# Product brief: robot vacuum cleaner with mop

**Who and why**
- Households that want hard floors and carpets cleaned daily without supervision.
- The buyer supplies finished appliances to a large household brand. Its price is reopened every year, so we need a cost that can hold.

**What it must do**
- Vacuum and wet-mop in one run, find its own way in the dark, and sweep along walls.
- Notice furniture that it touches, including furniture just too low to pass under. Stop at stairs.
- Cross 15 mm thresholds with the mop off.
- Travel at 0.25 m/s or more.
- Run for at least 45 minutes at rated power.

**Ratings**
- 14.4 V, 70 W, 13 kPa suction.
- Mass 3 kg, plus 0.35 kg of water and dust.
- Room for at least 0.25 litres of water and 0.25 litres of dust.

**Size**
- At most 375 mm across, without side bristles.
- At most 115 mm high.

**Must fit**
- The brand's existing dock: 19 V from two sprung contacts, 84 mm apart across the robot, 54.5 mm behind its front edge, 13 mm above the floor.

**Care**
- The owner empties, refills and clears hair without tools, and empties and refills without turning the robot over.
- A service shop changes the battery with one screwdriver.

**Environment and standards**
- Indoors: dust, hair, water and floor cleaner.
- Any laser is class 1 to IEC 60825-1.

**Volume and cost**
- 60,000 a year.
- Factory cost aim: 90 euros, without dock and packaging.

**The maker**
- A plastics moulder with a hand assembly line.
- It has no two-component press.
- Workers use hand-held electric screwdrivers, so most parts should go in from above.

**Design reasoning**

## Design decisions

**1. Loads from the floor.** Laden, the robot weighs (3 + 0.35) × 9.81 = 33 N. The hardest drive case is the 15 mm threshold. A 70 mm tyre meets its edge 28.7 mm ahead of the axle. Even if two wheels carry everything, each needs 16.4 N × 0.0287 m = 0.47 N·m. I set the peak at 0.5 N·m.

**2. A body that can always turn round.** A D-shaped body puts a wide brush in front. At the 375 mm limit, though, its corners sweep a radius of about 265 mm, so it can't turn beside a wall. I choose a round body, 335 mm across, with two driven wheels 230 mm apart and a caster.

**3. Seeing in the dark.** A camera in the deck would be lower, but it fails under a dark bed. A ranger in the bumper sees only ahead. A laser head turning at 300 rpm above the 82 mm deck sees all round, and its cap ends at 101 mm. Coils carry its power and light carries its data, so there are no slip rings to wear.

**4. One drawer for dust and water.** Side by side, 0.3 kg of water some 55 mm off centre would shift 0.3 × 9.81 × 55 / 230 = 0.7 N from wheel to wheel, and pull the robot off course. I stack the dust box on the tank instead. Both slide out at the rear behind one latch, whose two springs need about 8 N together at full travel.

**5. Wheels that leave weight for the mop.** Each wheel hangs on a swinging gear case. Its spring gives 7.5 N × 43 / 64.5 = 5 N at the wheel, or about 5.7 N with the module's own weight. At full drop, 25 mm lower, the spring still gives about 3.5 N. Rated traction raises the 5.7 N to 7.4 N, against the wheel's share of the weight, estimated at 8 N. That margin is too thin for an estimate, so the wheel loads must be weighed, and softer springs fitted if they are lower. With the arms on their upper stops, the remaining weight presses on cloth and caster.

The cost aim decides the motors: brushed for wheels, brushes and laser head. Only the 60,000 rpm fan is brushless. Three spur stages give 4 × 4.33 × 3.67 = 63.6:1. Two stages of 8:1 would need a last wheel of 96 teeth; at module 0.8 that is 77 mm, larger than the tyre. The axle runs in two sintered bushes. From 16.4 N of weight on the tyre the inner one carries 16.4 × (1 + 9.8 / 10.4) = 32 N, or 2 MPa.

**6. A caster that climbs.** A 22 mm roller alone would jam against 15 mm. The swivel cup has a 35° ramp ahead of the roller, from 3.5 mm above the floor to the bumper's 18 mm lower edge. It lifts the nose before the belly arrives.

**7. A brush that follows the carpet.** The 40 mm roller sits in a frame that swings about 6 mm at the roller. Its motor rides along, so the gears stay in mesh. A 7.9:1 train gives 1,100 rpm and 0.05 N·m, which is 2.5 N at the bristle tips. A folded rubber bellows joins the moving duct to the container's bay. The side brush turns at 180 rpm through 30:1; its 0.03 N·m gives 0.35 N at 86 mm. A screw in its hub would ask the owner for a tool, and the service shop for a second driver. The TPU hub therefore snaps onto its drive: a lip with a 3.6 mm hole stretches over a 4.2 mm knob. At a stiffness of 25 N/mm² this takes about 2.2 N/mm² on 9 mm², or 20 N. The knob's 30° flank, with a friction of 0.4, makes that a pull of 20 × 1.27 = 25 N.

**8. Air that can't short-circuit.** Air passes roller, flap, dust box, mesh, foam, pleated filter, fan and a closed channel to the side vent. The impeller's rim runs at 0.0205 × 6,283 = 129 m/s. Then ρu² = 20 kPa, so 13 kPa needs a pressure coefficient of 0.65.

**9. Metered water.** A wick would keep wetting the floor at the dock. A small pump in a dry room of the tank feeds four outlets above the cloth's front edge. Hooks and magnets hold the carrier, and hook tape holds the cloth.

**10. Touch at two heights.** The bumper moves 4 mm against two springs, from 1.1 to 1.9 N each, and works two microswitches. The laser's cap tips 1.4° onto a third, for furniture that clears the deck but not the turret.

**11. Power without loose plugs.** Eight 18650 cells give 14.4 × 5.2 = 75 Wh. The pack meets spring contacts in its bay's roof. All drives at their peak, with the electronics, take 10.5 A; the contacts bear 14 A and the fuse 12 A. The charging plates send tabs up through the chassis, so no cable runs to the bottom cover.

**12. Materials by duty.** Shells and chassis are PC-ABS for impact. Gear cases and the brush frame are PA6-GF30, which holds gear centres under load. Gears are acetal, and the pinions on the motors are PA6. Wheel hoods, fan duct and container are ABS.

## Making 60,000 a year

- **Plastics:** injection moulding. Shell walls are 2.5 mm. Draft is mostly 1°, or 0.7° on tall thin walls. Slides form vents, windows, duct mouths and the side brush's knob.
- **Tyres:** with no two-component press, TPU is moulded round a hub laid in the tool. Nine keys stop it from slipping.
- **Flat seals and pads:** die-cut foam, felt and rubber sheet, with cheap tools. Bellows and fan mount are pressed in rubber.
- **Metal:** headed axles and caster stems, stamped brass charging plates, coiled springs.
- **Bought:** motors, fan, pump, pack, sensors, bearings, bushes, filter and screws. Wheels and side brush share one pinion.

## Assembly and service

1. Build wheel modules, brush frame, side gearbox, fan duct, laser unit and container separately.
2. Fit the caster and charging plates to the chassis from below, then sensors, brush frame, wheels, side gearbox and fan duct from above.
3. Screw down the main board and plug in the leads from the chassis. The wheels' leads turn forward at the motor, clear of the fan's post when a wheel drops; those to the top shell have 100 mm of slack, so that it can be laid aside.
4. Fit the bumper and its strip, then the container.
5. Plug in the leads of the top shell, with its laser unit and keys, and fit it using eight screws from below.
6. Fit pack, bottom cover, roller, guard, side brush and mop.

For service, the side brush is pulled off first, by hand, because its arms reach under the bottom cover. Four screws free the cover and pack. The roller's guard unclips with about 20 N on one edge.

## Check against the brief

- **Across, 375 mm:** met, 337.5 mm including the cloth.
- **Height, 115 mm:** met, 101 mm.
- **Mass, 3 kg:** estimated at 2.65 kg dry; to be weighed.
- **Water and dust, 0.25 litres each and 0.35 kg:** met. Water: 13,400 mm² × 23.8 mm = 0.32 litres, less bosses. Dust: about 13,000 mm² × 25 mm = 0.32 litres.
- **Speed, 0.25 m/s:** the drive gives 82 rpm × π × 0.07 m / 60 = 0.30 m/s, but stairs limit it to just 0.25 m/s; braking from that speed is to be tested.
- **Run time, 45 minutes:** met on rated capacity, 75 / 70 h = 64 minutes.
- **13 kPa and 70 W:** to be tested. The fan takes 40 W.
- **Thresholds, 15 mm:** to be tested. Torque suffices, but a square edge asks the tyre's lugs to hook on, since friction alone won't lift it. On a narrow threshold the belly, 13 mm up, and the brush guard, 6 mm up and only 3 mm at its rear rib, also drag; the grip that the sprung wheels then keep has to be worked out.
- **Stairs:** to be tested. The front sensors lead the trailing caster's contact by 25 mm, which needs 0.3² / (2 × 0.025) = 1.8 m/s² with no delay. The controller therefore holds speed to 0.25 m/s: braking as hard, the robot then stops in 0.25² / (2 × 1.8) = 17 mm, which leaves 30 ms to react and needs 3.35 × 1.8 = 6 N of grip. No sensor looks down at the rear, and the laser maps no drops, so the controller lets the robot reverse only along the track that it has just driven forwards. It leaves the dock backwards, even when put there by hand, so the instructions keep the dock well clear of stairs.
- **Vacuuming and mopping in one run, finding its way, wall sweeping:** to be tested. The cloth can't lift, so with the mop on, the robot keeps off carpets. Its one carpet sensor, on the left, misses a carpet under the right side, so a first run without the mop maps them. Carpets then wait until the owner takes the mop off. Question to the buyer: is that acceptable, or should we cost a lifting mop?
- **Dust, hair, water and floor cleaner:** to be tested, above all the ABS tank with cleaners.
- **Touch:** sensed at both heights when driving forwards; force to be tested. The cap yields to 2 to 3 N at its top but needs 5 to 8 N just above the deck, plus the switch's force. It doesn't sense a push from the side, and nothing senses touch at the rear. Wheels driven while the laser's view stands still therefore count as touch, at a force to be tested.
- **Dock:** met: plates 2 × 42 = 84 mm apart, 167.5 − 113 = 54.5 mm behind the front edge and 13 mm up, and a 19 V charger. At 1 A, a full charge takes over five hours.
- **Laser class 1:** the ranger is bought to it; certificates for the front sensor and the time-of-flight wall sensor are still to be obtained.
- **Care without tools:** met for the container (drawn out at the rear, with the robot upright), the main roller and the side brush, whose pull of 25 N is to be tested; missed at the caster, which is clipped in from inside. A spring ring must replace its clip, and its roller must snap into its cup together with its pin, so that both pull off by hand. The ring's section and the snap's shape have to be worked out, and both pulls tested.
- **Battery with one screwdriver:** met. The cover's four 2.9 mm screws are alike, and the side brush has none. A 2.2 mm screw in its hub would have a cross recess of another size.
- **Cost, 90 euros:** not costed; parts, tools and assembly must be priced before release. Brushed motors, the shared pinion, one drawer and die-cut seals serve it.

Other trade-offs: the pump's valves must hold almost 50 mm of water when idle, with tank and filler neck full, which is to be tested. The wheel arms cushion little on flat floors, because they are meant to rest on their stops. A reset pinhole would need a third key behind the shell. Instead, both keys held down together for ten seconds reset the robot, and a watchdog restarts the controller if it hangs.

**Open points, not yet in the model below**
- Holding up its release: caster ring and roller, the braking test at stairs, the wheel loads, the grip on narrow thresholds, the laser certificates, the costing and the buyer's answer on carpets.

design.py (build123d, millimetres) builds the pieces and their assembly, and ends with product, the parts list, where each made piece names the folder of its shop programs. Its other words: bodies: what moves as one, the first standing still; joins: how the copies of a body hold; joints: a tree, each at 0 in the pose drawn; stops: copies that meet at the end of a range; couples: gears, screws, belts and cables; followers: pushed along until they touch; rolls: how it runs on the floor; springs: their two ends; cables: drawn only; order: each copy with the way it comes from, and how far; show: about six seconds of the product at work; along: threaded on before the wire is fixed; bends: pressed aside as the other moves; limbs: a latch, tab or flap that bends as part of its piece; yearly: how many are made in a year; spec: the ratings, loads, sizes and flows of such a product; drives: what moves each axis; tools: tool points with their payload. Part 1 of 5:

FILE: design.py
"""Robot vacuum cleaner with mop. x is forward, y to its left, z up from the floor."""

import functools
import math

from build123d import *


# Mouldings and screws
DRAFT, RIB_DRAFT = 1, 0.7  # degrees: usual, and on tall thin walls
SHUT_OFF = 3  # degrees: on edges along which cavity and core shut on each other
WALL, BIN_WALL, THIN = 2.5, 2.2, 1.8  # shells, container, inner parts
ROOT = 1.2  # the radius in which a shell's walls meet; its ribs and bosses have half of it
BOSS, PILOT, CLEAR = 6.2, 2.3, 3.2  # for 2.9 thread-forming screws
SMALL_BOSS, SMALL_PILOT, SMALL_CLEAR = 4.8, 1.7, 2.5  # for 2.2 thread-forming screws
PIN_PRESS, PIN_SNUG, PIN_BOND, PIN_RUN = -0.05, -0.02, 0.06, 0.15  # a moulded hole less or more than its steel pin
BOND = 0.14  # the play of a bearing, magnet or sensor in the moulded seat that it is glued in
GEAR_PIN, PIN_FOOT = 16, 2.4  # its length, and how far it reaches past the back of a wheel's gear case
GATE_R, AXLE_GATE_R, GATE_RELIEF = 3.6, 5.2, 0.5  # a gear's gate lies outside its thrust face, and the cover stands back from the vestige

# Body
R, R_DECK = 167.5, 165.5  # at the skirt and at the deck
SKIRT, DECK = 18, 82
CEILING = DECK - WALL
LEAN = math.degrees(math.atan((R - R_DECK) / (DECK - SKIRT)))
NOSE_R, NOSE_X = 158, -5  # the deck's front half
STEP_X, STEP_R, SKIRT_END = (-18.5, -11.5), 7, -4  # where the wall steps in behind the bumper
BAND_GROOVES, BAND_PITCH, BAND_GROOVE = 9, 3.2, 1.4
OPENING_ANGLE, OPENING_TOP, LATCH_ANGLE = 128.2, 75.5, 24.3  # for the container and its latch
VENT_ANGLE, VENT_STEP, VENT_TOP, VENT_PITCH, VENT_ROWS = -126, 1.21, 60, 3.75, 9
VENT_HOLES = (1, 1, 1, 1.4, 1.5, 1.6, 1.8, 1.9, 2.1, 2.2, 2.3, 2.3, 2.3, 2.3, 2.3, 2.2, 2, 1.9, 1.7, 1.6, 1, 1, 1)
VENT_BLIND = 3  # columns at each end that are only dimples
SPEAKER_ANGLE, SPEAKER_R, SPEAKER_Z, SPEAKER_D, SPEAKER_PITCH = 114, 160.5, 37, 20, 3
SWITCH_ANGLE, SWITCH_Z, SWITCH_RIM, SWITCH_CUT, SWITCH_SUNK = 103.5, 30, (21, 15), (19.2, 13), 1.5  # the usual cut-out of a 21 x 15 rocker switch
KEY_R, KEY_ANGLE, KEY_WIDTH, KEYS = 114, 12, 15, ((113, 16), (113, -16))
KEY_BOARD, KEY_BOARD_Z, KEY_SCREWS = (99, 121, 38), 71.9, ((102.5, 0), (114.5, 35), (114.5, -35))

FLOOR, FLOOR_TOP, BELLY = 20.2, 22.7, 13
RIM, REAR_RIM, WING_RIM = 155.3, 164.7, 163.2
TALL_WALL = 2.5  # at its root
FRONT_WALL_R, FRONT_WALL_TOP, FRONT_WALLS = 150, 75.2, ((-18.5, 18.5), (31.5, 62), (-37.5, -31.5))
TOWERS, TOWER_TOP = ((-88, 123.5), (-7, 149.5), (46, 72), (110, 66)), 60  # each side: screws of the top shell
BAY_X, BAY_CORNER, BAY_Y, BAY_CLEAR = -70, (-91, 90), 112, 0.7  # the container's front and sides
BAY_TOP, BAY_SIDE_TOP, BAY_NOTCH, LEDGE, LEDGE_TOP = 68, 58, (-82, -28, 42.5), 6, SKIRT - 0.1
BATTERY, BATTERY_X, BATTERY_Z, BATTERY_ROOF, PACK_CONTACTS = (37, 132, 37), 76, 16.3, 53.5, (74, 47.9)
BOARD_Z, BOARD_T, BOARD_SCREWS = 62, 1.6, ((77, 60), (122, 33))
BOARD_OUTLINE = ((67, 76), (102, 76), (102, 57), (130, 57), (137, 44))  # the left half
BOARD_TAB, TAB_SCREW = (67, 108, 72, 95), (103, 78)  # on the left only: the supply's inlet
SOCKETS = {  # JST family, poles, place, and the way its row runs; the VH sockets lie on their sides and open to the left
    "battery": ("VH", 5, (95.2, 84), 180), "switch": ("VH", 4, (76.3, 84), 180), "dock": ("XH", 3, (131.5, 35), 90), "fan": ("XH", 4, (86, -58), 90), "lidar": ("ZH", 7, (86, 42), 90),
    "left wheel": ("PH", 7, (90, 71.5), 0), "right wheel": ("PH", 7, (90, -71.5), 0), "left front": ("PH", 8, (113, 50), 0), "right front": ("PH", 8, (113, -50), 0),
    "roller": ("XH", 2, (86.5, 54), 90), "side brush": ("PH", 2, (97, -60), 90), "pump": ("ZH", 2, (86, -45), 90), "speaker": ("ZH", 4, (86, 62.5), 90),
    "carpet": ("PH", 3, (97, 60), 90), "mop": ("ZH", 3, (71, 49.5), 90), "wall": ("PH", 4, (76, -69.6), 90), "eye": ("PH", 4, (131, 8), 90), "keys": ("ZH", 5, (90, 10), 90)}
RIBS, RIB_HIGH = ((22, 22, 28, 72), (22, 46, 72, 72), (22, 54, 60, 60), (22, 54, 42, 42), (14, 54, 0, 0), (98, 110, 66, 66), (98, 122, 33, 33)), 7  # each side
REAR_RIB, REAR_RIB_HIGH = (-66, -66, 104, 135), 4
COVER_R, COVER_FLAT, COVER_SCREWS = 139, 132, ((30, 60), (104.5, 27))
PLATE_AT, PLATE, PLATE_T, PLATE_SCREW = (113, 42), (12, 18), 0.5, 10.5  # charging plates; the dock that they meet is left out
PLATE_TOP, TAB_X, TAB_W, TAB_TOP = FLOOR - PLATE_T, 15, 2.8, 31  # the tab takes a 2.8 x 0.5 blade receptacle, DIN 46244
CLIFF_R, CLIFF_ANGLES, CLIFF, CLIFF_Z = 144.5, (15, -15, 58, -58), (8, 16), (17, 25.7)
CARPET_AT, CARPET_D = (80, 92), 14
EYE_SCREWS, EYE_Z = (146.5, 17), 50  # front sensor
CONTACT_Y, CONTACT_Z, CONTACT = -62, 32, (14, 6)
HALL_AT, HALL = (-78, 117), 8  # senses the mop

# Bumper
BUMPER_END, BUMPER_LIP, BUMPER_TRAVEL, BUMPER_YAW = -6, 2.8, 4, 1
SHELF_R, SHELF_TOP, SHELF_END = 141, 77.5, 2
FRONT_FRAME, FRONT_OPENING, FRONT_GLASS_X = (-44, 44, 32, 73, 7), (-38.5, 38.5, 37, 70, 4), 159
SIDE_FRAME, SIDE_OPENING = (-1, 56, 30, 72, 8), (2.5, 52.5, 35, 69, 5)
SIDE_BOX, SIDE_GLASS, SIDE_GLASS_R = (6.5, 52, 32.5, 68, 3), (11, 49.5, 35, 65, 4), 160
SIDE_BACK, SIDE_SCREWS, SIDE_SENSOR = 146, ((2.5, 44), (38, 28)), (26, 50)
SIDE_PEGS = [(SIDE_SENSOR[0] + way * 12, SIDE_SENSOR[1]) for way in (1, -1)]
STRIP_R, STRIP_ANGLES, STRIP_SEAT = 161.2, (19, -19, 45, -45, 78, -78), 22
PEG, PEG_D = (119, 86.5), 4  # a knock on the flank swings the bumper about the far peg, onto the near switch
WEB_X, WEB_Y, SPRING_AT, SPRING_FITTED = 146, 57.5, (71, 27), 22
BUMP_SWITCH, SWITCH_PAD = (133.9, 57.5), (7, 5, 3)  # the pad takes up the travel that is left once the switch has tripped

# Wheel modules: places are (x, z), and "out" is the distance from the middle plane
AXLE, TYRE_D, TYRE_OUT, TYRE_W, LUGS, LUG_H, HUB_D = (-12.5, 35), 70, 106, 18, 18, 2, 60
PIVOT, DROP = (52, 27), 22
WHEEL_STAGES = ((0.5, 12, 48), (0.6, 12, 52), (0.8, 12, 44))  # module, pinion, wheel
WHEEL_WAYS = (65, -4, -2)  # from each wheel to its pinion
CASE_OUT, CASE_RIM, COVER_OUT, CASE_WALL = 125, 137.2, 139, 1.6
CASE_SCREWS = ((-31, 48), (15, 55), (43, 23))
LUG_W, LUG_TOP, HOOK_OUT, HOOK_Z = 7, 73.2, 135.7, 70
HOOD_EYE, LUG_EYE, HOOK_EYE, HOOK_HOLE = -31, 56.5, 4.2, 1.6  # the two eyes that the spring is hooked into
ARM_PIN, PIN_HEAD, PIN_OUT, PIN_BOSS = 50, (4.4, 0.8), 97.6, 6.8
HOOD, HOOD_WALL, HOOD_ROOF, DOME = (-51.5, 63.5, 102, 143), 2, 64.5, (14, 127.5, 73.5)
HOOD_SCREWS, DROP_SWITCH = ((-55.5, 133), (-22, 148), (PIVOT[0], PIN_OUT - 3.9)), (28.9, 122)  # the third screw's head stands behind the head of the arm's pin

# Caster
CASTER_X, TRAIL, CASTER_D, CASTER_W, CUP_D, CUP_TOP, STEM_SEAT, STEM_TOP = 123, 8, 22, 17, 42, 25, 31.8, 44
SKID, SKID_NOSE = 3.5, (22, SKIRT + 1)  # the cup's ramp: its foot beside the roller, and its nose above the bumper's lower edge

# Main brush
ROLLER, ROLLER_D, ROLLER_HALF, CORE_D, CHEVRON = (-34, 20), 40, 79, 16, 4
TUFTS, TUFT_PITCH, TUFT_SWEEP, RIDGE_D, RIDGE_W, WIRE_Y, WIRE_X = 14, 11, 2, 24.4, 4.8, 33, 25.7
TUNNEL_R, TUNNEL_Y, FRAME_FOOT, FLANGE, HOOPS_Y = 21.5, (-98.5, 84), 8, 27, (-84, -44)
DUCT_Y, DUCT_TOP, MOUTH = (-12, 44), 66, (-8, 40, 50, 62.5, 3)
FRAME_PIVOT, FLOAT, ARM_Y, ARM_Z, ARM_END, SADDLE_Y = (36, 36), (-1, 4), 19, (28, 41), 50, 24
ROLLER_STAGES, ROLLER_WAY = ((0.8, 12, 44), (0.8, 13, 28)), 27
BOX_RIM, BOX_SCREWS, BOX_LID_SCREW = 96.2, ((-33, 46), (-59.5, 23.5)), (8, 24)
CLIP_Y, CLIP_W, CLIP_WINDOW, FRAME_PIN = 60, 10.5, 2.6, 55

# Side brush
BRUSH_AT, BRUSH_ARMS, BRUSH_TURN, ARM_R, BRUSH_R = (95, -100), 3, 10, 27, 86
ARM_DROOP, ARM_END_Z = 18, 5.5
SIDE_STAGES, SIDE_WAYS = ((0.5, 12, 72), (0.5, 10, 50)), (24, 150)
SIDE_RIM, SIDE_EARS, HUB_TOP = 32.6, ((19, -1.5), (-33, 22), (-3, -19)), 14.6
SIDE_BUSH, SIDE_BOSS, JOURNAL, FELT_T = (7, 10, 8), 13.6, 6.9, 1
BRUSH_KNOB, BRUSH_LIP = 4.2, (3.6, 0.8)  # the hub's elastic lip (its hole and height) snaps over the knob of its drive

# Fan
FAN_AT, FAN_D, VOLUTE_AT, VOLUTE_R = (6, -66), 48, (3, -66), 31
DUCT_Z, PLENUM, FAN_SCREWS = (51, 66, 76.2), (-66.3, -46, -78, -33), ((33, -45), (35.5, -81.5), (-58, -123.5))
OUTLET = (-74.5, -36.5, 53, 66, 2)
EXHAUST_FOOT, MUFFLER_ANGLE, MUFFLER_ARC, MUFFLER_T, MUFFLER_GAP = 27.6, -112.5, 24, 4, 3  # the shell's wall squeezes the foam into the gap

# Lidar
LIDAR_AT, WELL_R, CAP_R, CAP_TOP, CAP_RIM, POST_W, POST_ANGLE = (26, 0), 40, 37, 101, 96.5, 5, 60
HEAD_R, HEAD_TOP, HEAD_WINDOW, CAP_TICKS = 30.5, 96, (-13, 13, 84.5, 93.5, 1.5), 90
HEAD_BAR, SHOULDER_R, SHOULDER_Z = (-1.8, -0.4), 33.3, 79.5
LIDAR_Z, EAR_Z, EAR_R, EAR_ANGLES, ROTOR_Z = 58, 71, 46, (45, -45, 180), 70
TRUNNION_D, SADDLE, CAP_TILT, TAIL, TAIL_PEG = 4, (25.2, 27.7), 1.4, (-43.5, 11), 2.5  # the cap tips back on two trunnions, against a spring and a switch
BELT_Z, BELT_D, BELT_R, PULLEY_R, BELT_CENTRES, BELT_ANGLE = 67, 1.5, 29.3, 6, 46, 85
DRIVER, DRIVER_HIGH, DRIVER_Z = (17, 12), 3, LIDAR_Z + 0.8  # the board that drives the coils, in a recess under the base
TEETH_R, TEETH, RANGER_SCREWS, HEAD_SCREWS = 22.5, 15, ((15, 9), (-15, 9)), ((0, 24.5), (-22, -10), (22, -10))

# Container
TANK_R, TANK_TOP, DUST_R, DUST_TOP, LID_Z, LID_TOP = 166.5, 44, 166, 72, 73, 75
LATCH_Z, LATCH_TOP, LATCH_TRAVEL = 68, 79.2, 3
GRIP_ARC = 171, 189  # for finger and thumb
DRY_X, DRY_Y, OUTLET_X, OUTLETS_Y, PUMP_AT, NIPPLE_Y = -88, 78.5, -78.5, (-54, -18, 18, 54), (-80, 14, CONTACT_Z), 0
PICKUP, PICKUP_GAP = (-101, CONTACT_Y), 1.2
WELL_X, LATCH_POST, POST_D, LATCH_SEAT, SLEEVE_Z, LATCH_PLATE, HOOK_X = -146, (-156, 22), 5.8, 51, 65, 73.5, -157
FILL_AT, FILL_D, FILL_WELL, FILL_Z = (-106, 90), 15, 21.4, 68
FILTER_Y, FILTER_X = (-87, -15), (-75, -85, -88, -89.5)
HINGE, KNUCKLES, LID_SWING, CATCH_X, CATCH_Z = (-66.5, 72.5), (81, 86, 86.4, 89.8), 270.4, -106, 62

# Mop
CLOTH_R, CLOTH_Y, CLOTH_T, CLOTH_X = 170, 147, 5, (-68.5, -50)  # its pile and its rounded edge are left out
CARRIER_R, CARRIER_Y, CARRIER_Z, CARRIER_TOP, CARRIER_X, WING_Y = 166, 143, 4.2, 12, (-69.5, -60), 107  # it squeezes the cloth against the floor
WING_RAMP, WING_TOP, GRIP_ANGLE, GRIP_STEP, GRIPS = (-93, -87), 10, 128.5, 0.7, 7
MOP_HOOK, MOP_MAGNET, MOP_STUD, SIGNAL_TOP, TAPE_W, TAPE_T = (-81, 84), (-135, 0), (-96, 75), 15, 22, 0.5


# ---------------------------------------------------------------- sketches and features

def polar(r, angle, centre=(0, 0)):
    return centre[0] + r * math.cos(math.radians(angle)), centre[1] + r * math.sin(math.radians(angle))


def both(*points):
    """Each place on the left and on the right."""
    return [(x, side * y) for x, y in points for side in (1, -1)]


def skin(z):
    """The radius of the outer wall at a height."""
    return R - (z - SKIRT) * math.tan(math.radians(LEAN))


def discs(d, *centres):
    with BuildSketch() as s:
        with Locations(*(centres or [(0, 0)])):
            Circle(d / 2)
    return s.sketch


def rect(x0, x1, y0, y1, r=0, grow=0):
    with BuildSketch() as s:
        with Locations(((x0 + x1) / 2, (y0 + y1) / 2)):
            Rectangle(abs(x1 - x0) + 2 * grow, abs(y1 - y0) + 2 * grow)
        if r:
            fillet(s.vertices(), r + grow)
    return s.sketch


def pads(length, width, *centres, r=0):
    return Sketch() + [rect(x - length / 2, x + length / 2, y - width / 2, y + width / 2, r) for x, y in centres]


def polygon(*points, r=0):
    area = sum(a[0] * b[1] - b[0] * a[1] for a, b in zip(points, points[1:] + points[:1]))
    with BuildSketch() as s:
        Polygon(*(points if area > 0 else points[::-1]), align=None)
        if r:
            fillet(s.vertices(), r)
    return s.sketch


def symmetric(*points, r=0):
    """A polygon from its left half."""
    return polygon(*points, *[(x, -y) for x, y in points[::-1]], r=r)


def sector(r0, r1, a0, a1):
    with BuildSketch() as s:
        with BuildLine():
            for r in (r0, r1):
                CenterArc((0, 0), r, a0, a1 - a0)
            for a in (a0, a1):
                Line(polar(r0, a), polar(r1, a))
        make_face()
    return s.sketch


def hull(*circles):
    """The outline that a band takes round circles (centre, radius)."""
    reach = lambda c, a: c[0][0] * math.cos(a) + c[0][1] * math.sin(a) + c[1]
    met = [max(circles, key=lambda c: reach(c, math.radians(k / 2 + 0.1))) for k in range(720)]
    met = [c for c, before in zip(met, met[-1:] + met) if c is not before]
    ways = [math.degrees(math.atan2(b[0][1] - a[0][1], b[0][0] - a[0][0]) - math.acos((a[1] - b[1]) / math.dist(a[0], b[0]))) for a, b in zip(met, met[1:] + met[:1])]
    with BuildSketch() as s:
        with BuildLine():
            for k, (centre, r) in enumerate(met):
                after = met[(k + 1) % len(met)]
                CenterArc(centre, r, ways[k - 1], (ways[k] - ways[k - 1]) % 360)
                Line(polar(r, ways[k], centre), polar(after[1], ways[k], after[0]))
        make_face()
    return s.sketch


def inset(sketch, by):
    with BuildSketch() as s:
        add(sketch)
        offset(amount=-by, kind=Kind.INTERSECTION)
    return s.sketch


def rounded(sketch, r):
    with BuildSketch() as s:
        add(sketch)
        fillet(s.vertices(), r)
    return s.sketch


def prism(sketch, z0, z1, taper=0, plane=Plane.XY):
    """A sketch extruded from z0 to z1 of a plane, narrowing on its way by the draft angle."""
    way, solids = Vector(0, 0, z1 - z0), []
    for face in sketch.faces():
        solid = Solid.extrude(face.moved(Pos(0, 0, z0)), way)
        if taper:
            solid = solid.draft([f for f in solid.faces() if abs(f.normal_at().Z) < 0.5], Plane((0, 0, z0), z_dir=way), taper)
        solids.append(solid.moved(plane.location))
    return solids


def tub(sketch, mouth, floor, taper, r):
    """A prism whose floor meets its walls in a radius: a pocket, or the outside of one."""
    return [solid.fillet(r, solid.faces().sort_by(Axis.Z)[-1 if floor > mouth else 0].edges()) for solid in prism(sketch, mouth, floor, taper)]


def roots(part, z):
    """The inside corners in which walls, ribs and bosses meet a level face at z."""
    levels = part.faces().filter_by(Plane.XY).filter_by_position(Axis.Z, z - 0.01, z + 0.01)
    rising = {edge for face in part.faces() if (face.center().Z - z) * levels[0].normal_at().Z > 0.01 for edge in face.edges()}
    return [edge for face in levels for edge in face.edges() if edge in rising]


def ring(part, r, z):
    """The arcs of a radius that lie level at z."""
    return [edge for edge in part.edges().filter_by(GeomType.CIRCLE) if abs(edge.radius - r) < 0.05 and abs(edge.arc_center.Z - z) < 0.05]


def footed(solids, z, r):
    """Walls, ribs or bosses that stand on a level face at z, with a radius round their roots."""
    ground = prism(discs(4 * R), z, z - math.copysign(1, solids[0].center().Z - z))
    shape = Part() + ground + solids
    return trimmed(shape.fillet(r, roots(shape, z)).solids(), away=ground)


def turned(*profile, at=((0, 0),), arc=(0, 360)):
    """A profile of (radius, z) revolved about upright axes."""
    solid = Solid.revolve(Face(Wire.make_polygon([(*polar(r, arc[0]), z) for r, z in profile])), arc[1] - arc[0], Axis.Z)
    return [solid.moved(Pos(x, y)) for x, y in at]


def drum(under, z0=SKIRT - 2, z1=DECK + 2):
    """All that lies more than so far under the outer wall."""
    return turned((0, z0), (skin(z0) - under, z0), (skin(z1) - under, z1), (0, z1))


def posts(d, places, root, tip):
    """Bosses that are d across at their tips."""
    return prism(discs(d, *places), tip, root, -RIB_DRAFT)


def pilots(d, places, mouth, end):
    """Cored holes for thread-forming screws, with a lead-in."""
    way = math.copysign(1, end - mouth)
    return turned((0, mouth), (d / 2 + 0.3, mouth), (d / 2, mouth + 0.4 * way), (d / 2 - 0.0105 * abs(end - mouth), end), (0, end), at=places)


def seat(d, places, mouth, end):
    """A seat for a bearing, bush or pin: straight over its last 3 mm, and opening toward its mouth."""
    way = math.copysign(1, end - mouth)
    land = end - way * min(3, abs(end - mouth) - 0.5)
    lead = [(d / 2 + 0.0105 * abs(land - mouth), mouth + 0.4 * way)] if abs(land - mouth) > 1 else []
    return turned((0, mouth), (d / 2 + 0.3, mouth), *lead, (d / 2, land), (d / 2, end), (0, end), at=places)


def join(*features):
    add([solid for solids in features for solid in solids])


def cut(*features):
    add([solid for solids in features for solid in solids], mode=Mode.SUBTRACT)


def trimmed(solids, keep=(), away=()):
    """What of the solids lies inside keep and outside away."""
    shape = Part() + solids
    shape = Part() + shape.intersect(Part() + keep) if keep else shape
    return (shape - away if away else shape).solids()


def teeth(module, count):
    """Involute teeth of 20 degrees, the first on +x. Pinions are shifted out and wheels in; both are thinned for backlash."""
    shift, pressure = 0.3 if count < 17 else -0.3, math.radians(20)
    base, tip, root = module * count / 2 * math.cos(pressure), module * (count / 2 + 1 + shift), module * (count / 2 - 1.25 + shift)
    involute = lambda a: math.tan(a) - a
    half = lambda r: math.degrees((math.pi / 2 + 2 * shift * math.tan(pressure) - 0.1) / count + involute(pressure) - involute(math.acos(min(base / r, 1))))
    foot, edges = max(root, base), []
    for k in range(count):
        at = lambda r, side, k=k: polar(r, 360 * k / count + side * half(r))
        for side in (-1, 1):
            edges.append(Edge.make_three_point_arc(at(foot, side), at((foot + tip) / 2, side), at(tip, side)))
            if root < foot:
                edges.append(Edge.make_line(at(root, side), at(foot, side)))
        edges += [Edge.make_line(at(tip, -1), at(tip, 1)), Edge.make_line(at(root, 1), at(root, -1, k + 1))]
    face = Face(Wire(edges))
    return face if face.normal_at().Z > 0 else -face


def gate_relief(axis, face, way):
    """A shallow ring in a cover, round the land that a gear's collar runs on."""
    return prism(discs(2 * GATE_R + 2.8, axis) - discs(2 * GATE_R - 2.2, axis), face, face + way * GATE_RELIEF)


def train(output, stages, ways, turn=0):
    """The axes of a gear train from its motor to its output, and how each shaft is turned so that its teeth mesh."""
    axes, turns = [output], [turn]
    for (module, pinion, wheel), way in zip(stages[::-1], ways[::-1]):
        axes.insert(0, polar(module * (pinion + wheel) / 2, way, axes[0]))
        turns.insert(0, way + 180 + 180 / pinion - (turns[0] - way) * wheel / pinion)
    return axes, turns


def radial(angle, r=0, z=0):
    """A plane that faces outward at an angle round the body: its x runs level, its y up."""
    return Plane((*polar(r, angle), z), x_dir=(*polar(1, angle + 90), 0), z_dir=(*polar(1, angle), 0))


RIGHT, FRONT = Plane.XZ, Plane.YZ  # sketches in (x, z) that run to the right, and in (y, z) that run forward
WHEEL_AXES, WHEEL_TURNS = train(AXLE, WHEEL_STAGES, WHEEL_WAYS)
ROLLER_AXES, ROLLER_TURNS = train(ROLLER, ROLLER_STAGES, (ROLLER_WAY, ROLLER_WAY))
SIDE_AXES, SIDE_TURNS = train((0, 0), SIDE_STAGES, SIDE_WAYS, BRUSH_TURN)
WHEEL_MOTOR_SCREWS = [polar(8.5, WHEEL_WAYS[0] + a, WHEEL_AXES[0]) for a in (90, -90)]
ROLLER_MOTOR_SCREWS = [polar(8, ROLLER_WAY + a, ROLLER_AXES[0]) for a in (90, -90)]
SIDE_MOTOR_SCREWS = [polar(8.5, SIDE_WAYS[0] + a, SIDE_AXES[0]) for a in (90, -90)]
LIDAR_MOTOR = polar(BELT_CENTRES, BELT_ANGLE)
LIDAR_MOTOR_SCREWS = [polar(8.5, BELT_ANGLE + a, LIDAR_MOTOR) for a in (90, -90)]
LIDAR_EARS = [polar(EAR_R, a) for a in EAR_ANGLES]
LIDAR_SCREWS = [polar(EAR_R, a, LIDAR_AT) for a in EAR_ANGLES]
SIDE_POSTS = [(BRUSH_AT[0] + x, BRUSH_AT[1] + y) for x, y in SIDE_EARS]
STRIP_SCREWS = [polar(STRIP_R, a) for a in STRIP_ANGLES]
PLATE_SCREWS = both(*[(PLATE_AT[0] + way * PLATE_SCREW, PLATE_AT[1]) for way in (1, -1)])
SADDLE_SCREWS = both(*[(FRAME_PIVOT[0] + way * 5.3, SADDLE_Y) for way in (1, -1)])
SADDLE_TOP = FRAME_PIVOT[1] + 2.1
TRUNNION_X, MOUNT_Z = LIDAR_EARS[0][0], EAR_Z + TRUNNION_D / 2 + 0.1
SWITCH_HOLES, SWITCH_T, SWITCH_LONG = 6.5, 5.8, 12.8  # subminiature microswitch, 13 x 6
CAP_SWITCH = TAIL[0], -TAIL[1] - 4, EAR_Z - 7.8  # its lever's tip touches the cap's tail


def switch_seats(places, z):
    """Under each microswitch: a peg for its outer hole and a boss for its inner one, and that boss's pilot hole."""
    pegs, screws = ([(x, y + math.copysign(SWITCH_HOLES / 2, way * y)) for x, y in places] for way in (1, -1))
    return prism(discs(1.9, *pegs), z, z + 3) + posts(4.2, screws, z - 1, z - 4.6), pilots(1.5, screws, z, z - 4.6)


# ---------------------------------------------------------------- shells

def deck_outline():
    outer = STEP_X[0], math.sqrt(R_DECK ** 2 - STEP_X[0] ** 2)
    inner = STEP_X[1], math.sqrt(NOSE_R ** 2 - (STEP_X[1] - NOSE_X) ** 2)
    with BuildSketch() as s:
        with BuildLine():
            ThreePointArc(outer, (-R_DECK, 0), both(outer)[1])
            ThreePointArc(inner, (NOSE_X + NOSE_R, 0), both(inner)[1])
            for a, b in zip(both(outer), both(inner)):
                Line(a, b)
        make_face()
        fillet(s.vertices(), STEP_R)
    return s.sketch


def key_outline(grow=0):
    width = KEY_WIDTH + 2 * grow
    with BuildSketch() as s:
        with BuildLine(mode=Mode.PRIVATE) as middle:
            CenterArc((0, 0), KEY_R, -KEY_ANGLE, 2 * KEY_ANGLE)
        SlotArc(middle.wire(), width)
    return s.sketch


def wall_pin(angle, z, d, deep):
    """A core pin that enters the wall from the side."""
    x, y = polar(skin(z), angle)
    return prism(discs(d, (x, z)), -y - math.copysign(3, y), -y + math.copysign(deep, y), 0, RIGHT)


def vent_pins():
    last = len(VENT_HOLES) - VENT_BLIND
    return [pin for k, d in enumerate(VENT_HOLES) for row in range(VENT_ROWS)
            for pin in wall_pin(VENT_ANGLE + k * VENT_STEP, VENT_TOP - row * VENT_PITCH, d, 4 if VENT_BLIND <= k < last else 0.8)]


def left_pins():
    """Speaker holes and the cut-out of the power switch."""
    grid = [(i, k) for i in range(-2, 3) for k in range(-2, 3) if abs(i) + abs(k) < 4]
    holes = [pin for i, k in grid for pin in wall_pin(SPEAKER_ANGLE + math.degrees(i * SPEAKER_PITCH / R), SPEAKER_Z + k * SPEAKER_PITCH, 1.4, 4)]
    x, y = polar(skin(SWITCH_Z) - SWITCH_SUNK - 0.6, SWITCH_ANGLE)
    return holes + prism(pads(SWITCH_CUT[0], SWITCH_CUT[1], (x, SWITCH_Z)), -y - 6, -y + 5, 0, RIGHT)


def latch_notch(out=R + 10):
    return prism(sector(R - 10, out, 179.8 - LATCH_ANGLE, 180.2 + LATCH_ANGLE), CEILING, OPENING_TOP - 1, -SHUT_OFF)


def make_top_shell():
    with BuildPart() as p:
        join(prism(deck_outline(), DECK, SKIRT, -LEAN))
        fillet(p.faces().sort_by(Axis.Z)[-1].edges(), 0.8)
        cut(prism(inset(deck_outline(), WALL), CEILING, SKIRT - 1, -LEAN))
        fillet(roots(p.part, CEILING), ROOT)
        cut(prism(rect(SKIRT_END, 2 * R, -2 * R, 2 * R), CEILING, SKIRT - 1, -DRAFT))  # the bumper's half
        cut(prism(sector(R - 10, R + 10, OPENING_ANGLE + 0.4, 359.6 - OPENING_ANGLE), OPENING_TOP, SKIRT - 1, -DRAFT))
        cut(latch_notch())
        # well of the turret, button slot and grooved band
        join(prism(discs(2 * WELL_R + 4, LIDAR_AT), CEILING, CEILING - 2.3))
        cut(turned((0, DECK), (WELL_R + 2.5, DECK), (WELL_R, DECK - 1.2), (WELL_R - 0.1, CEILING - 2.3), (0, CEILING - 2.3), at=[LIDAR_AT]))
        cut(prism(key_outline(0.2), CEILING, DECK))
        grooves = [(LIDAR_AT[0] - R, (k - (BAND_GROOVES - 1) / 2) * BAND_PITCH) for k in range(BAND_GROOVES)]
        cut(prism(pads(2 * R, BAND_GROOVE, *grooves), DECK - 0.3, DECK + 1))
        # bosses and ribs
        join(posts(BOSS, both(*TOWERS), CEILING, TOWER_TOP), posts(BOSS, LIDAR_SCREWS, CEILING, MOUNT_Z), posts(SMALL_BOSS, KEY_SCREWS, CEILING, KEY_BOARD_Z + BOARD_T))
        cut(pilots(PILOT, both(*TOWERS), TOWER_TOP, CEILING - 1), pilots(PILOT, LIDAR_SCREWS, MOUNT_Z, CEILING + 0.5),
            pilots(SMALL_PILOT, KEY_SCREWS, KEY_BOARD_Z + BOARD_T, CEILING))
        join(prism(pads(50, 1.3, *both((-100, 30), (-100, 70))), CEILING, LID_TOP + 0.2, DRAFT),  # hold the container down
             prism(rect(HOOK_X - 2, HOOK_X - 0.15, -10, 10), CEILING, CEILING - 2.8),  # the latch's catch
             prism(pads(1.6, 5, *both((LIDAR_AT[0] + TRUNNION_X, SADDLE[0] + 2.5))), CEILING, MOUNT_Z, RIB_DRAFT),  # close the saddles of the turret cap
             prism(pads(7, 1.6, *both((LIDAR_AT[0] + TAIL[0], TAIL[1]))), CEILING, EAR_Z + WALL, RIB_DRAFT),  # its upper stops
             prism(sector(147, 148.3, -80, 80), CEILING, SHELF_TOP + 0.3))  # holds the bumper down
        cut(vent_pins(), left_pins())
        cut(prism(pads(SWITCH_RIM[0] + 0.5, SWITCH_RIM[1] + 0.5, (0, SWITCH_Z), r=1), skin(SWITCH_Z) - SWITCH_SUNK, R + 1, -15, radial(SWITCH_ANGLE)))
    return p.part


def front_opening():
    return prism(rect(*FRONT_FRAME, grow=0.15), 150, 2 * R, 0, FRONT)


def side_opening():
    return prism(rect(*SIDE_FRAME, grow=0.15), 150, 2 * R, 0, RIGHT)


def over_lugs():
    """The room over the bumper's screw lugs, whose tops slope inward."""
    return turned((0, STRIP_SEAT + 5), (STRIP_R - 3, STRIP_SEAT + 5.9), (R, STRIP_SEAT + 6.6), (R, DECK), (0, DECK))


def behind_bumper():
    return prism(rect(-R, BUMPER_END, -2 * R, 2 * R), DECK + 0.5, SKIRT - 1, 1.3)


def make_bumper():
    inner = lambda z: skin(z) - WALL
    with BuildPart() as p:
        join(turned((R, SKIRT), (skin(DECK - 0.8), DECK - 0.8), (R_DECK - 0.7, DECK), (R_DECK - BUMPER_LIP, DECK), (R_DECK - BUMPER_LIP - 0.8, SHELF_TOP),
                    (SHELF_R, SHELF_TOP), (SHELF_R, SHELF_TOP - 1.6), (inner(SHELF_TOP - 2.4), SHELF_TOP - 2.4), (inner(SKIRT), SKIRT), arc=(-100, 100)))
        fillet(ring(p.part, inner(SHELF_TOP - 2.4), SHELF_TOP - 2.4) + ring(p.part, R_DECK - BUMPER_LIP - 0.8, SHELF_TOP), 0.8)
        cut(behind_bumper())
        cut(prism(rect(-R, SHELF_END, 3.7 - R_DECK + 0.3, R_DECK - 3.7 - 0.3), SHELF_TOP - 4, DECK))
        # webs that press the springs and switches, and bosses for the strip
        webs = Sketch() + [rect(WEB_X - 0.6, WEB_X + 1.9, side * WEB_Y, side * (WEB_Y + 30)) for side in (1, -1)]
        join(trimmed(prism(webs, SHELF_TOP - 1, FLOOR_TOP + 0.8, RIB_DRAFT), drum(WALL / 2)))
        lugs = [solid for a in STRIP_ANGLES for solid in prism(hull((polar(STRIP_R, a), 2.5), (polar(R, a), 2.5)), STRIP_SEAT + 8, STRIP_SEAT, DRAFT)]
        join(trimmed(lugs, drum(WALL / 2), over_lugs()))
        cut(pilots(SMALL_PILOT, STRIP_SCREWS, STRIP_SEAT, STRIP_SEAT + 5.3))
        slots = Sketch() + [hull(((x, y), PEG_D / 2 + 0.15), ((x + BUMPER_TRAVEL - 0.3, y), PEG_D / 2 + 0.15)).moved(Pos(0.15, 0)) for x, y in both(PEG)]
        cut(prism(slots, SHELF_TOP - 3, SHELF_TOP), front_opening(), side_opening())
    return p.part


def make_bumper_strip():
    with BuildPart() as p:
        with BuildSketch(Plane.XY.offset(SKIRT)):
            add(sector(RIM + 3.2, R - WALL - 0.2, -88.5, 88.5))
            add(sector(RIM - 2.1, RIM + 4, -61, 61))
        extrude(amount=FLOOR - SKIRT - 0.3)
        join(prism(discs(7.2, *STRIP_SCREWS), SKIRT, STRIP_SEAT, DRAFT))
        cut(prism(discs(4.8, *STRIP_SCREWS), SKIRT, STRIP_SEAT - 1.8), prism(discs(SMALL_CLEAR, *STRIP_SCREWS), SKIRT, STRIP_SEAT))
    return p.part


def frame(outline, opening, plane):
    """A window frame that lies flush in the bumper, with a welding flange behind the wall."""
    with BuildPart() as p:
        join(trimmed(prism(rect(*outline), 150, R + 1, 0.6, plane), drum(0), drum(WALL + 0.6)))
        join(trimmed(prism(rect(*outline, grow=1.4), 150, R + 1, 0.6, plane), drum(WALL), drum(WALL + 1.2)))
        cut(prism(rect(*opening), 150, R + 1, -2 * DRAFT, plane))
    return p.part.solids()


def make_side_frame():
    with BuildPart() as p:
        join(frame(SIDE_FRAME, SIDE_OPENING, RIGHT))
        cut(trimmed(prism(rect(*SIDE_OPENING, grow=1.4), 140, R + 1, 0, RIGHT), away=drum(0.5)))
    return p.part


def make_front_frame():
    with BuildPart() as p:
        join(frame(FRONT_FRAME, FRONT_OPENING, FRONT))
        join(trimmed(prism(rect(*FRONT_OPENING, grow=1.8), FRONT_GLASS_X, R, -2 * DRAFT, FRONT), drum(WALL + 0.3), prism(rect(*FRONT_OPENING), 150, R + 1, -2 * DRAFT, FRONT)))
        cut(prism(rect(*FRONT_OPENING, grow=2), 150, FRONT_GLASS_X, 0, FRONT))
        cut(trimmed(prism(rect(*FRONT_OPENING, grow=1.6), 140, R + 1, 0, FRONT), away=drum(0.5)))
    return p.part


def make_front_window():
    with BuildPart() as p:
        with BuildSketch():
            add(rect(*FRONT_OPENING, grow=1.8))
        extrude(amount=-1.5)
        join(prism(rect(*FRONT_OPENING, grow=0.1), 0, 0.6))
    return p.part


def make_side_window():
    """In (x, z, out): the dark cover of the wall sensor."""
    round_to = lambda r: prism(discs(2 * r), 0, DECK, 0, Plane((0, 0, 0), x_dir=(1, 0, 0), z_dir=(0, 1, 0)))
    with BuildPart() as p:
        join(trimmed(prism(rect(*SIDE_BOX), SIDE_BACK, R, DRAFT), round_to(SIDE_GLASS_R - 0.7)))
        join(trimmed(prism(rect(*SIDE_GLASS), SIDE_BACK + 1, R), round_to(SIDE_GLASS_R)))
        middle = (SIDE_BOX[0] + SIDE_BOX[1]) / 2, (SIDE_BOX[2] + SIDE_BOX[3]) / 2
        join(prism(Sketch() + [hull((at, 3.4), (middle, 3.4)) for at in SIDE_SCREWS], SIDE_BACK, SIDE_BACK + 2))
        hollow = trimmed(prism(rect(*SIDE_BOX, grow=-1.6), SIDE_BACK, R, DRAFT), round_to(SIDE_GLASS_R - 2.2))[0]
        cut([hollow.fillet(0.8, hollow.faces().sort_by(Axis.Z)[-1].edges())], prism(discs(SMALL_CLEAR, *SIDE_SCREWS), SIDE_BACK, SIDE_BACK + 2))
        join(trimmed(posts(3.6, SIDE_PEGS, R, SIDE_BACK + 2.6), round_to(SIDE_GLASS_R - 1.5)), prism(discs(1.9, *SIDE_PEGS), SIDE_BACK + 2.6, SIDE_BACK + 0.3))
    return p.part


def make_button_strip():
    board = KEY_BOARD_Z + BOARD_T
    with BuildPart() as p:
        join(prism(key_outline(), CEILING - 0.3, DECK + 0.2))
        fillet(p.faces().sort_by(Axis.Z)[-1].edges(), 0.5)
        join(prism(key_outline(1.2), CEILING - 1.4, CEILING - 0.2))
        cut(prism(key_outline(-1.2), CEILING - 1.4, DECK - 1.2))
        # it floats on two plungers; its feet meet the board only once a switch has clicked
        join(posts(2.4, KEYS, DECK - 1.2, board + 5), posts(2, both(polar(KEY_R + 3, 2), polar(KEY_R, KEY_ANGLE + 2)), DECK - 1.2, board + 0.5))
    return p.part


# ---------------------------------------------------------------- chassis

def bay_outline(grow):
    """The container's plan, open to the rear."""
    slant = grow * math.tan(math.radians(22.5))
    return symmetric((BAY_X + grow, BAY_CORNER[1] + slant), (BAY_CORNER[0] + slant, BAY_Y + grow), (-2 * R, BAY_Y + grow))


def battery_outline(grow):
    return rect(BATTERY_X - BATTERY[0] / 2, BATTERY_X + BATTERY[0] / 2, -BATTERY[1] / 2, BATTERY[1] / 2, 1, grow)


def contact_window(start=BAY_X - 4, end=BAY_X + 4):
    return prism(pads(*CONTACT, (CONTACT_Y, CONTACT_Z), r=1), start, end, 0, FRONT)


def bay_windows():
    """For the pump's contacts and the suction mouth, as the slide draws them from behind."""
    return contact_window(-2 * R) + prism(rect(*MOUTH), -2 * R, BAY_X + 4, 0, FRONT)


def at_cliffs(sketch):
    return Sketch() + [sketch.moved(Rot(0, 0, a) * Pos(CLIFF_R, 0)) for a in CLIFF_ANGLES]


def peg_columns(by):
    """The hollow columns that carry the bumper's guide pegs, each tied to the front wall."""
    return Sketch() + [(discs(7.4 - 2 * by) + rect(0, 4.3 - by, by - 3.7, 3.7 - by)).moved(Pos(x, y) * Rot(0, 0, math.degrees(math.atan2(y, x)))) for x, y in both(PEG)]


def under_rim(top, foot):
    """All that lies inside the rim, as it slopes in under the floor."""
    slope = math.tan(math.radians(SHUT_OFF + 2))
    return turned((0, foot), (RIM + (foot - FLOOR) * slope, foot), (RIM + (top - FLOOR) * slope, top), (0, top))


CHASSIS_POSTS = (([*both(BOARD_SCREWS[1]), TAB_SCREW], BOARD_Z), (FAN_SCREWS, DUCT_Z[1] - 2), (both(EYE_SCREWS), EYE_Z), (SADDLE_SCREWS, SADDLE_TOP),
                 (SIDE_POSTS, SIDE_RIM - THIN), (both(*COVER_SCREWS), FLOOR + 9))  # places, top
POST_PILOT = 8.5  # its depth


def make_chassis():
    wells = Sketch() + [rect(HOOD[0], HOOD[1], side * HOOD[2], side * HOOD[3], 5, -HOOD_WALL) for side in (1, -1)]
    brush_bay = rect(BAY_X + 3.5, -2.5, -HOOD[2] + 1, HOOD[2] - 1) + rect(-10, 17, TUNNEL_Y[1] - 2, HOOD[2] - 1)
    wings = sector(WING_RIM, R + 5, OPENING_ANGLE - 0.5, 360.5 - OPENING_ANGLE)
    outline = discs(2 * RIM) + (discs(2 * REAR_RIM) & rect(-2 * R, STEP_X[0] - 5, -R, R)) - wings - bay_outline(BAY_CLEAR)
    notches = pads(12, 8.6, *[(x - 2, y) for x, y in STRIP_SCREWS[:4]], r=4)
    caster = [(CASTER_X, 0)]
    with BuildPart() as p:
        with BuildSketch(Plane.XY.offset(FLOOR)) as floor:
            add(outline)
            for opening in (wells, brush_bay, notches, at_cliffs(pads(*CLIFF, (0, 0), r=1.5))):
                add(opening, mode=Mode.SUBTRACT)
        extrude(amount=WALL)
        on_floor = lambda solids, r=ROOT: trimmed(footed(solids, FLOOR_TOP, r), prism(floor.sketch_local, FLOOR, DECK))
        # container bay: walls, and the ledge that it slides on
        walls = (bay_outline(BAY_CLEAR + TALL_WALL) + sector(WING_RIM - TALL_WALL, R, OPENING_ANGLE, 360 - OPENING_ANGLE) - bay_outline(BAY_CLEAR)) & discs(2 * WING_RIM)
        join(prism(walls, FLOOR_TOP, BAY_TOP, RIB_DRAFT))
        cut(prism(rect(BAY_X - 5, BAY_X + 6, *BAY_NOTCH[:2]), BAY_NOTCH[2], DECK, -DRAFT), prism(rect(-R, BAY_CORNER[0] + 6, -R, R), BAY_SIDE_TOP, DECK, -DRAFT), bay_windows())
        ledge = prism(bay_outline(BAY_CLEAR + WALL) - bay_outline(BAY_CLEAR - LEDGE), FLOOR, LEDGE_TOP - 2)
        join(trimmed(ledge, under_rim(FLOOR + 1, BELLY), tub(bay_outline(BAY_CLEAR), FLOOR + 1, LEDGE_TOP, 0, 1)))
        # battery bay, open below, and the caster's socket
        join(on_floor(tub(battery_outline(1.4 + WALL), FLOOR_TOP, BATTERY_ROOF + 2, RIB_DRAFT, ROOT + 2)))
        lip = footed(prism(battery_outline(1 + WALL), FLOOR, BELLY + THIN + 0.7, DRAFT), FLOOR, ROOT)
        join(trimmed(lip, away=prism(discs(CUP_D + 7.8, *caster), FLOOR, BELLY)))  # the bottom cover's rim passes round the caster
        webs = pads(4, 20, (CASTER_X - CUP_D / 2 - 3, 0)) + [hull((at, 2.8), (caster[0], 2.8)) - discs(CUP_D, *caster) for at in both(EYE_SCREWS)]
        join(on_floor(tub(discs(CUP_D + 7.5, *caster), FLOOR_TOP, STEM_SEAT + WALL, DRAFT, WALL) + prism(webs, FLOOR_TOP, STEM_SEAT + WALL, DRAFT)))
        join(footed(posts(8.5, caster, STEM_SEAT + WALL, STEM_TOP), STEM_SEAT + WALL, ROOT))
        join(prism(pads(CONTACT[1] + 3, CONTACT[0] + 3.4, PACK_CONTACTS, r=2), BATTERY_ROOF + 2, BATTERY_ROOF + 3))
        cut(tub(battery_outline(1.5), BELLY, BATTERY_ROOF, RIB_DRAFT, ROOT), prism(pads(*CONTACT[::-1], PACK_CONTACTS, r=1), BATTERY_ROOF, BATTERY_ROOF + 3))
        cut(tub(discs(CUP_D + 3.2, *caster), FLOOR, STEM_SEAT, DRAFT, ROOT), seat(4.1, caster, STEM_SEAT, STEM_TOP))
        # front wall, with the bumper's guide pegs and the seats of its springs and switches
        join(on_floor(prism(Sketch() + [sector(FRONT_WALL_R, FRONT_WALL_R + TALL_WALL, *span) for span in FRONT_WALLS], FLOOR_TOP, FRONT_WALL_TOP, RIB_DRAFT)))
        cut(prism(rect(CASTER_X, R, -32, 32), EYE_Z - 1, DECK, -DRAFT), prism(at_cliffs(pads(CLIFF[0] + 2.2, CLIFF[1] + 0.4, (0, 0), r=1)), FLOOR_TOP, FLOOR_TOP + ROOT))
        join(on_floor(prism(peg_columns(0), FRONT_WALL_TOP, FLOOR_TOP, -RIB_DRAFT)), prism(discs(PEG_D, *both(PEG)), FRONT_WALL_TOP, SHELF_TOP + 0.1))
        cut(prism(peg_columns(1.4), FRONT_WALL_TOP - 2, FLOOR, -RIB_DRAFT))
        back, (y, z) = WEB_X - SPRING_FITTED, SPRING_AT
        troughs = Sketch() + [rect(back - 2, back + 12, side * (y - 4.9), side * (y + 4.9)) - rect(back, R, side * (y - 3.3), side * (y + 3.3)) for side in (1, -1)]
        join(prism(troughs, FLOOR_TOP, z + 4.5, DRAFT), prism(pads(14, 1.6, *both((back + 6, y))), FLOOR_TOP, z - 3.1))
        seats, holes = switch_seats(both(BUMP_SWITCH), FLOOR_TOP)
        join(seats)
        cut(holes)
        # ribs, towers for the top shell's screws, and posts for boards, fan, gearbox and sensor
        for ribs, high in ((RIBS, RIB_HIGH), ([REAR_RIB], REAR_RIB_HIGH)):
            join(on_floor(prism(Sketch() + [rect(x0, x1, side * y0, side * y1, grow=0.75) for x0, x1, y0, y1 in ribs for side in (1, -1)], FLOOR_TOP, FLOOR_TOP + high, DRAFT), ROOT / 2))
        join(on_floor(posts(9.6, both(*TOWERS), FLOOR_TOP, TOWER_TOP)))
        cut(prism(discs(6.2, *both(*TOWERS)), TOWER_TOP - 2, FLOOR, -RIB_DRAFT), prism(discs(CLEAR, *both(*TOWERS)), TOWER_TOP - 2, TOWER_TOP))
        for places, top in CHASSIS_POSTS:
            join(on_floor(posts(BOSS, places, FLOOR_TOP, top), ROOT / 2))
            if top > TOWER_TOP:  # the tallest stand on a wider foot
                join(on_floor(posts(8.6, places, FLOOR_TOP, top - 14)))
                cut(prism(discs(5, *places), top - 16, FLOOR, -RIB_DRAFT))
            if top > FLOOR + 12:
                cut(pilots(PILOT, places, top, top - POST_PILOT), prism(discs(3, *places), top - POST_PILOT, FLOOR, -RIB_DRAFT))
        cut(pilots(PILOT, SIDE_POSTS, SIDE_RIM - THIN, FLOOR + 1.5), pilots(PILOT, both(*COVER_SCREWS), FLOOR, FLOOR + 9))
        join(posts(BOSS, both(BOARD_SCREWS[0]), BATTERY_ROOF + 2, BOARD_Z), posts(BOSS, both(*HOOD_SCREWS), FLOOR, FLOOR - 6.5))
        cut(pilots(PILOT, both(BOARD_SCREWS[0]), BOARD_Z, BATTERY_ROOF + 1.2), pilots(PILOT, both(*HOOD_SCREWS), FLOOR_TOP, FLOOR - 5.7))
        # the brush frame's saddles, the ribs that keep its pin in, and both its stops
        under_arm = lambda x, angle: FRAME_PIVOT[1] - (x - FRAME_PIVOT[0]) * math.sin(math.radians(angle)) - (FRAME_PIVOT[1] - ARM_Z[0]) * math.cos(math.radians(angle))
        join(prism(pads(8, 2.6, *both((FRAME_PIVOT[0], SADDLE_Y))), FLOOR_TOP, FRAME_PIVOT[1] - 2.05, DRAFT),
             prism(pads(4, 1.8, *both((FRAME_PIVOT[0], FRAME_PIN / 2 + 1.1))), FLOOR_TOP, SADDLE_TOP, DRAFT),
             prism(pads(2, 7, *both((4, ARM_Y))), FLOOR_TOP, under_arm(3, FLOAT[0]), DRAFT), prism(pads(2.4, 7, *both((ARM_END - 0.4, ARM_Y - 1))), FLOOR_TOP, under_arm(ARM_END, FLOAT[1]), DRAFT))
        # cradle of the speaker, seat of the mop's sensor, stiffeners
        join(trimmed(prism(pads(2.2, 26, (SPEAKER_R - 1.3, 0)).moved(Rot(0, 0, SPEAKER_ANGLE)), FLOOR_TOP, SPEAKER_Z - 1, DRAFT),
                     away=prism(discs(SPEAKER_D + 0.1, (0, SPEAKER_Z)), SPEAKER_R - 4, R, 0, radial(SPEAKER_ANGLE))))
        join(prism(pads(HALL + 2.6, HALL + 2.6, HALL_AT, r=1.3) - pads(HALL + BOND, HALL + BOND, HALL_AT), FLOOR_TOP, FLOOR_TOP + 1.2))
        join(footed(prism(pads(1.4, 2 * TUNNEL_Y[1] - 8, (-0.5, 0), (10, 0)), FLOOR, BELLY + 1, DRAFT), FLOOR, ROOT / 2))
        # holes for the side brush and the carpet sensor; slots and bosses for the charging plates
        idler = BRUSH_AT[0] + SIDE_AXES[1][0], BRUSH_AT[1] + SIDE_AXES[1][1]
        slots = pads(2.4, TAB_W + 0.8, *both((PLATE_AT[0] + TAB_X, PLATE_AT[1])))
        cut(prism(discs(SIDE_BOSS + 0.5, BRUSH_AT) + discs(5.2, idler) + discs(CARPET_D + 0.1, CARPET_AT) + slots, FLOOR, FLOOR_TOP))
        join(posts(SMALL_BOSS, PLATE_SCREWS, FLOOR_TOP, FLOOR + 6.8))
        cut(pilots(SMALL_PILOT, PLATE_SCREWS, FLOOR, FLOOR + 5.4))
    return p.part


def cover_outline(by):
    body = discs(2 * (COVER_R - by)) & (rect(20 + by, R, by - 90, 90 - by) + rect(66 + by, R, -R, R))
    return body - hull(((CASTER_X, 0), CUP_D / 2 + 2 + by), ((R, 0), CUP_D / 2 + 2 + by)) - hull((BRUSH_AT, 13 + by), ((1.2 * BRUSH_AT[0], 1.2 * BRUSH_AT[1]), 13 + by))

def make_bottom_cover():
    dish = lambda by: turned((0, BELLY + by), (COVER_FLAT - by / 2, BELLY + by), (COVER_R - 1.2 * by, FLOOR - 1.5), (COVER_R - 1.2 * by + 0.1, FLOOR + 1), (0, FLOOR + 1))
    screws = both(*COVER_SCREWS)
    with BuildPart() as p:
        join(trimmed(prism(cover_outline(0) + sector(COVER_R - 1, COVER_R + 2, 25, 55), FLOOR, BELLY, 2 * DRAFT), dish(0)))
        cut(trimmed(prism(cover_outline(THIN), FLOOR, BELLY, 2 * DRAFT), dish(THIN)))
        fillet([edge for edge in roots(p.part, BELLY + THIN) if math.hypot(*tuple(edge @ 0.5)[:2]) < COVER_FLAT - 1], THIN / 2)
        join(posts(9.4, screws, BELLY + THIN, FLOOR))
        cut(prism(discs(6.4, *screws), BELLY, FLOOR - THIN, DRAFT), prism(discs(CLEAR, *screws), BELLY, FLOOR))
        cut(prism(pads(PLATE[0] + 0.8, PLATE[1] + 0.8, *both(PLATE_AT)) + discs(CARPET_D + 1, CARPET_AT), BELLY, BELLY + THIN))
    return p.part


def make_charging_plate():
    """A hat section: its face lies on z = 0, its two flanges take the screws, and a tab rises through the chassis."""
    half, rise, end = PLATE[0] / 2, PLATE_TOP - BELLY, PLATE_SCREW + 3
    right = [(half, 0), (half, rise), (end, rise), (end, rise + PLATE_T), (half - PLATE_T, rise + PLATE_T), (half - PLATE_T, PLATE_T)]
    with BuildPart() as p:
        with BuildSketch(Plane.XZ) as section:
            add(polygon(*right, *[(-x, z) for x, z in right[::-1]]))
            corners = lambda *spots: [v for v in section.vertices() if any(math.dist((abs(v.X), v.Y), spot) < 0.01 for spot in spots)]
            fillet(corners(right[0], right[4]), 2 * PLATE_T)
            fillet(corners(right[1], right[5]), PLATE_T)
        extrude(amount=PLATE[1] / 2, both=True)
        with BuildSketch(Plane.XZ) as tab:
            add(polygon((end, rise), (TAB_X + PLATE_T, rise), (TAB_X + PLATE_T, TAB_TOP - BELLY), (TAB_X, TAB_TOP - BELLY), (TAB_X, rise + PLATE_T), (end, rise + PLATE_T)))
            for spot, r in (((TAB_X + PLATE_T, rise), 2 * PLATE_T), ((TAB_X, rise + PLATE_T), PLATE_T)):
                fillet(tab.vertices().sort_by_distance(spot)[0], r)
        extrude(amount=TAB_W / 2, both=True)
        with Locations((PLATE_SCREW, 0, rise + PLATE_T), (-PLATE_SCREW, 0, rise + PLATE_T)):
            Hole(SMALL_CLEAR / 2)
    return p.part


def make_cliff_cover():
    """A clear cup that is welded into the chassis; a groove across its lens keeps the emitter's light from the receiver."""
    low, top = CLIFF_Z
    with BuildPart() as p:
        join(prism(pads(CLIFF[0] - 0.2, CLIFF[1] - 0.2, (0, 0), r=1.4), FLOOR_TOP, low, DRAFT))
        fillet(p.faces().sort_by(Axis.Z)[0].edges(), 1)
        join(prism(pads(CLIFF[0] + 2, CLIFF[1] - 0.2, (0, 0), r=1.4), FLOOR_TOP, top, DRAFT))
        cut(prism(pads(CLIFF[0] - 2.4, CLIFF[1] - 2.4, (0, 0), r=0.5), top, top - 3), prism(pads(CLIFF[0] - 2.6, 5, *both((0, 4.1)), r=0.5), top - 3, low + 1.2, DRAFT))
        cut(prism(pads(CLIFF[0] + 2, 1.1, (0, 0)), low, low + 2.5, DRAFT))
    return p.part


def flat(sketch, thickness):
    with BuildPart() as p:
        with BuildSketch():
            add(sketch)
        extrude(amount=thickness)
    return p.part


def make_battery_pad():
    return flat(pads(24, 100, (0, 0), r=3), 2)


def make_switch_pad():
    return flat(pads(*SWITCH_PAD[:2], (0, 0), r=1), SWITCH_PAD[2])


def make_mouth_seal():
    """Squeezed by a third between the bay's wall and the container."""
    return flat(rect(*MOUTH, grow=3.5) - rect(*MOUTH), 2)


def make_main_board():
    return flat(rounded(symmetric(*BOARD_OUTLINE) + rect(*BOARD_TAB), 1.5) - discs(CLEAR, *both(*BOARD_SCREWS), TAB_SCREW), BOARD_T)


def make_button_board():
    return flat(rect(KEY_BOARD[0], KEY_BOARD[1], -KEY_BOARD[2], KEY_BOARD[2], 1.5) - discs(SMALL_CLEAR, *KEY_SCREWS), BOARD_T)


# ---------------------------------------------------------------- wheel modules, drawn for the right side in (x, z, out)

def case_outline(grow=0):
    (module, _, count), (module_2, _, count_2) = WHEEL_STAGES[2], WHEEL_STAGES[1]
    circles = [(AXLE, module * count / 2 + 3.4), (WHEEL_AXES[2], module_2 * count_2 / 2 + 3.3), (WHEEL_AXES[0], 14), (PIVOT, 5.5), (CASE_SCREWS[0], 4), (CASE_SCREWS[2], 4)]
    return hull(*[(centre, r + grow) for centre, r in circles])


def hook_relief(end=LUG_EYE, top=DECK, floor=HOOK_OUT - 4.2):
    """Room for the spring's hook beside its eye."""
    return prism(rect(PIVOT[0] - 2, end, HOOK_Z - 3.8, top), CASE_RIM, floor, SHUT_OFF)


def make_right_gear_case():
    floor = CASE_OUT + THIN
    with BuildPart() as p:
        join(prism(case_outline(), CASE_RIM, CASE_OUT, DRAFT))
        join(prism(rect(PIVOT[0], PIVOT[0] + LUG_W, PIVOT[1] + 2, HOOK_Z + 1.6, 1) + polygon((PIVOT[0] + 1, 30), (PIVOT[0] + 1, 58), (38, 58), (38, 30)), CASE_RIM, CASE_RIM - 3),  # the spring's lug
             prism(rect(PIVOT[0], PIVOT[0] + THIN, PIVOT[1], LUG_TOP), CASE_RIM - 3, CASE_OUT, RIB_DRAFT))  # works the drop switch
        cut(hook_relief())
        join(prism(discs(HOOK_EYE, (LUG_EYE, HOOK_Z)), CASE_RIM, CASE_RIM - 3))
        room = case_outline(-CASE_WALL) - discs(SMALL_BOSS + 0.6, *CASE_SCREWS) - discs(8.4, PIVOT)
        cut(tub(rounded(room, 1.1), CASE_RIM, floor, DRAFT, CASE_WALL / 2))
        join(posts(5, [WHEEL_AXES[1]], floor, floor + 2),
             posts(7, [PIVOT], CASE_OUT, HOOD[2] + HOOD_WALL + 0.4), posts(11.4, [AXLE], CASE_OUT, CASE_OUT - 3), posts(4.8, WHEEL_AXES[1:3], CASE_OUT, CASE_OUT - PIN_FOOT - 1))
        tip = HOOD[2] + HOOD_WALL + 0.4
        cut(pilots(SMALL_PILOT + 0.15, CASE_SCREWS, CASE_RIM, floor), seat(3 + PIN_RUN, [PIVOT], tip + 3.6, tip), prism(discs(3.8, PIVOT), tip + 3.6, CASE_RIM, -RIB_DRAFT))
        cut(seat(8 - 0.04, [AXLE], floor, floor - 4), prism(discs(5, AXLE), CASE_OUT - 3, floor - 4), prism(discs(2 + PIN_SNUG, *WHEEL_AXES[1:3]), CASE_OUT - PIN_FOOT, floor + 2))
        cut(prism(discs(6.5, WHEEL_AXES[0]) + discs(3.2, *WHEEL_MOTOR_SCREWS), CASE_OUT, floor), prism(discs(HOOK_HOLE, (LUG_EYE, HOOK_Z)), CASE_RIM - 3, CASE_RIM))
    return p.part
